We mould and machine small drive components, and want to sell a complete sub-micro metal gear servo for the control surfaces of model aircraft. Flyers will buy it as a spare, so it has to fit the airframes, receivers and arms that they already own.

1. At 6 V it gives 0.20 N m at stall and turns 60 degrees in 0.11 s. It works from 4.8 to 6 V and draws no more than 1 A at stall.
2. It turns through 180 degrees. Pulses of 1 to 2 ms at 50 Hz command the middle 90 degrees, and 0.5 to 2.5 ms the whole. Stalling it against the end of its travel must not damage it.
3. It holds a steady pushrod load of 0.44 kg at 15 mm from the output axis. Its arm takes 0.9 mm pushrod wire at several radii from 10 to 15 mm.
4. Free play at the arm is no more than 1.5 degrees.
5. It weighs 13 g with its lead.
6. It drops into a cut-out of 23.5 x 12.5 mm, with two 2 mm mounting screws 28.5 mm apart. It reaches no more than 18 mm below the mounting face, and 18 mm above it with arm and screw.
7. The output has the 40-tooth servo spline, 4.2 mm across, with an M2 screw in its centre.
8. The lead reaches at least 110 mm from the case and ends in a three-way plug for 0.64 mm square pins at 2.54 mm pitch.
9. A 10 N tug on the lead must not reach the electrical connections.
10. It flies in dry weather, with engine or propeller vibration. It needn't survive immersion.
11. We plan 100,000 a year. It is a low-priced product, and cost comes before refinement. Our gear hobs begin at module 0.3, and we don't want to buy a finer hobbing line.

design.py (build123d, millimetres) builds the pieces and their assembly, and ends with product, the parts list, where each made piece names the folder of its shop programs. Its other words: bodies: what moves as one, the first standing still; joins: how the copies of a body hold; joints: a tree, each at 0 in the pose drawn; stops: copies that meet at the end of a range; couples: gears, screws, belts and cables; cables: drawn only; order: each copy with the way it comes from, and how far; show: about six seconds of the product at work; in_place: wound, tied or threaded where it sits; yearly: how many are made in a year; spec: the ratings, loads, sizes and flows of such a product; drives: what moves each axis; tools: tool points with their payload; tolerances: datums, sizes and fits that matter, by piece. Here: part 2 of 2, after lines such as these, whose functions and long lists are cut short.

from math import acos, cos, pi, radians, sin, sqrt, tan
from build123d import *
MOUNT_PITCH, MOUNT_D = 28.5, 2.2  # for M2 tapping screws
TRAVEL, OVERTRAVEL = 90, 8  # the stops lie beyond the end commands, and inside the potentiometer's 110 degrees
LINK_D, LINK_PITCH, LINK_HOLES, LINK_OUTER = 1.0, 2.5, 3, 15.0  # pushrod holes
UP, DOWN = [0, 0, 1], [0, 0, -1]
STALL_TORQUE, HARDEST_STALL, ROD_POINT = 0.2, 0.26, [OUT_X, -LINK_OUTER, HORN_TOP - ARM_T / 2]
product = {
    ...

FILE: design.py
    # The drive is built and tried on its frame, with every joint in reach, and goes into the tub as one rigid unit.
    # The lead comes with its plug crimped on and its strain relief moulded on, and is soldered to the board beforehand.
    # Teeth, pin, shaft and journal get lithium grease with PTFE, NLGI 2; greasing and the two motor wires have no step
    "order": [
        {"put": ["Lower case-1"]},
        {"group": "motor", "steps": [{"put": ["Motor-1", "Motor rotor-1"]}, {"put": ["Motor pinion-1"], "from": UP, "travel": 4}]},
        {"group": "output", "steps": [{"put": ["Output gear-1"]}, {"put": ["Shaft insert-1"], "from": DOWN, "travel": 5}]},
        {"group": "control", "steps": [{"put": ["Control board-1"]}, {"put": ["Strain relief-1"], "from": UP, "travel": 5}]},
        {"group": "drive", "steps": [
            {"put": ["Inner frame-1"]},
            {"put": ["Gear pin-1"], "from": UP, "travel": 4},
            {"put": ["@motor"], "from": DOWN, "travel": 14},
            {"put": ["Potentiometer-1", "Potentiometer shaft-1"], "from": DOWN, "travel": 20},
            *[{"put": [f"{name} wheel-1"], "from": UP, "travel": 12} for name in ("First", "Second", "Third")],
            {"put": ["@output"], "from": UP, "travel": 8},
            {"put": ["@control"], "from": DOWN, "travel": 8}]},
        {"put": ["@drive"], "from": UP, "travel": 17},
        {"group": "cover", "steps": [{"put": ["Upper case-1"]}, {"put": ["Output bush-1"], "from": DOWN, "travel": 11}]},
        {"put": ["@cover"], "from": UP, "travel": 15},
        {"put": [f"Case screw-{n}" for n in range(1, 5)], "from": UP, "travel": 12},
        {"put": ["Label-1"], "from": UP, "travel": 6},
        {"put": ["Horn-1"], "from": UP, "travel": 5},
        {"put": ["Horn screw-1"], "from": UP, "travel": 6},
        {"put": ["Plug housing-1", *[f"Plug contact-{n}" for n in range(1, 4)]], "from": [0, -1, 0], "travel": 10},
        {"put": ["Twist tie-1"], "in_place": "tied"},
    ],
    "show": [
        {"move": {"output": 45}, "seconds": 0.8},
        {"move": {"output": -45}, "seconds": 1.2},
        {"move": {"output": TRAVEL}, "seconds": 1.4},
        {"move": {"output": -TRAVEL}, "seconds": 1.8},
        {"move": {"output": 0}, "seconds": 1.0},
    ],
    "spec": {
        "grams": 13, "volts": 6, "watts": 4.2,  # mass with the lead, and power at stall
        "work": [{"drive": "rotor", "by": "motor", "out": "output", "travel": 2 * TRAVEL, "newtons": 1000 * STALL_TORQUE, "rated": 1.38}],
        "mates": [["Upper case-1", f"holes {MOUNT_PITCH}"]],
        "loads": [{"joint": "output", "newton_metres": HARDEST_STALL}, {"on": "Horn-1", "newtons": round(1000 * HARDEST_STALL / LINK_OUTER), "way": [1, 0, 0], "at": ROD_POINT}],
    },
}
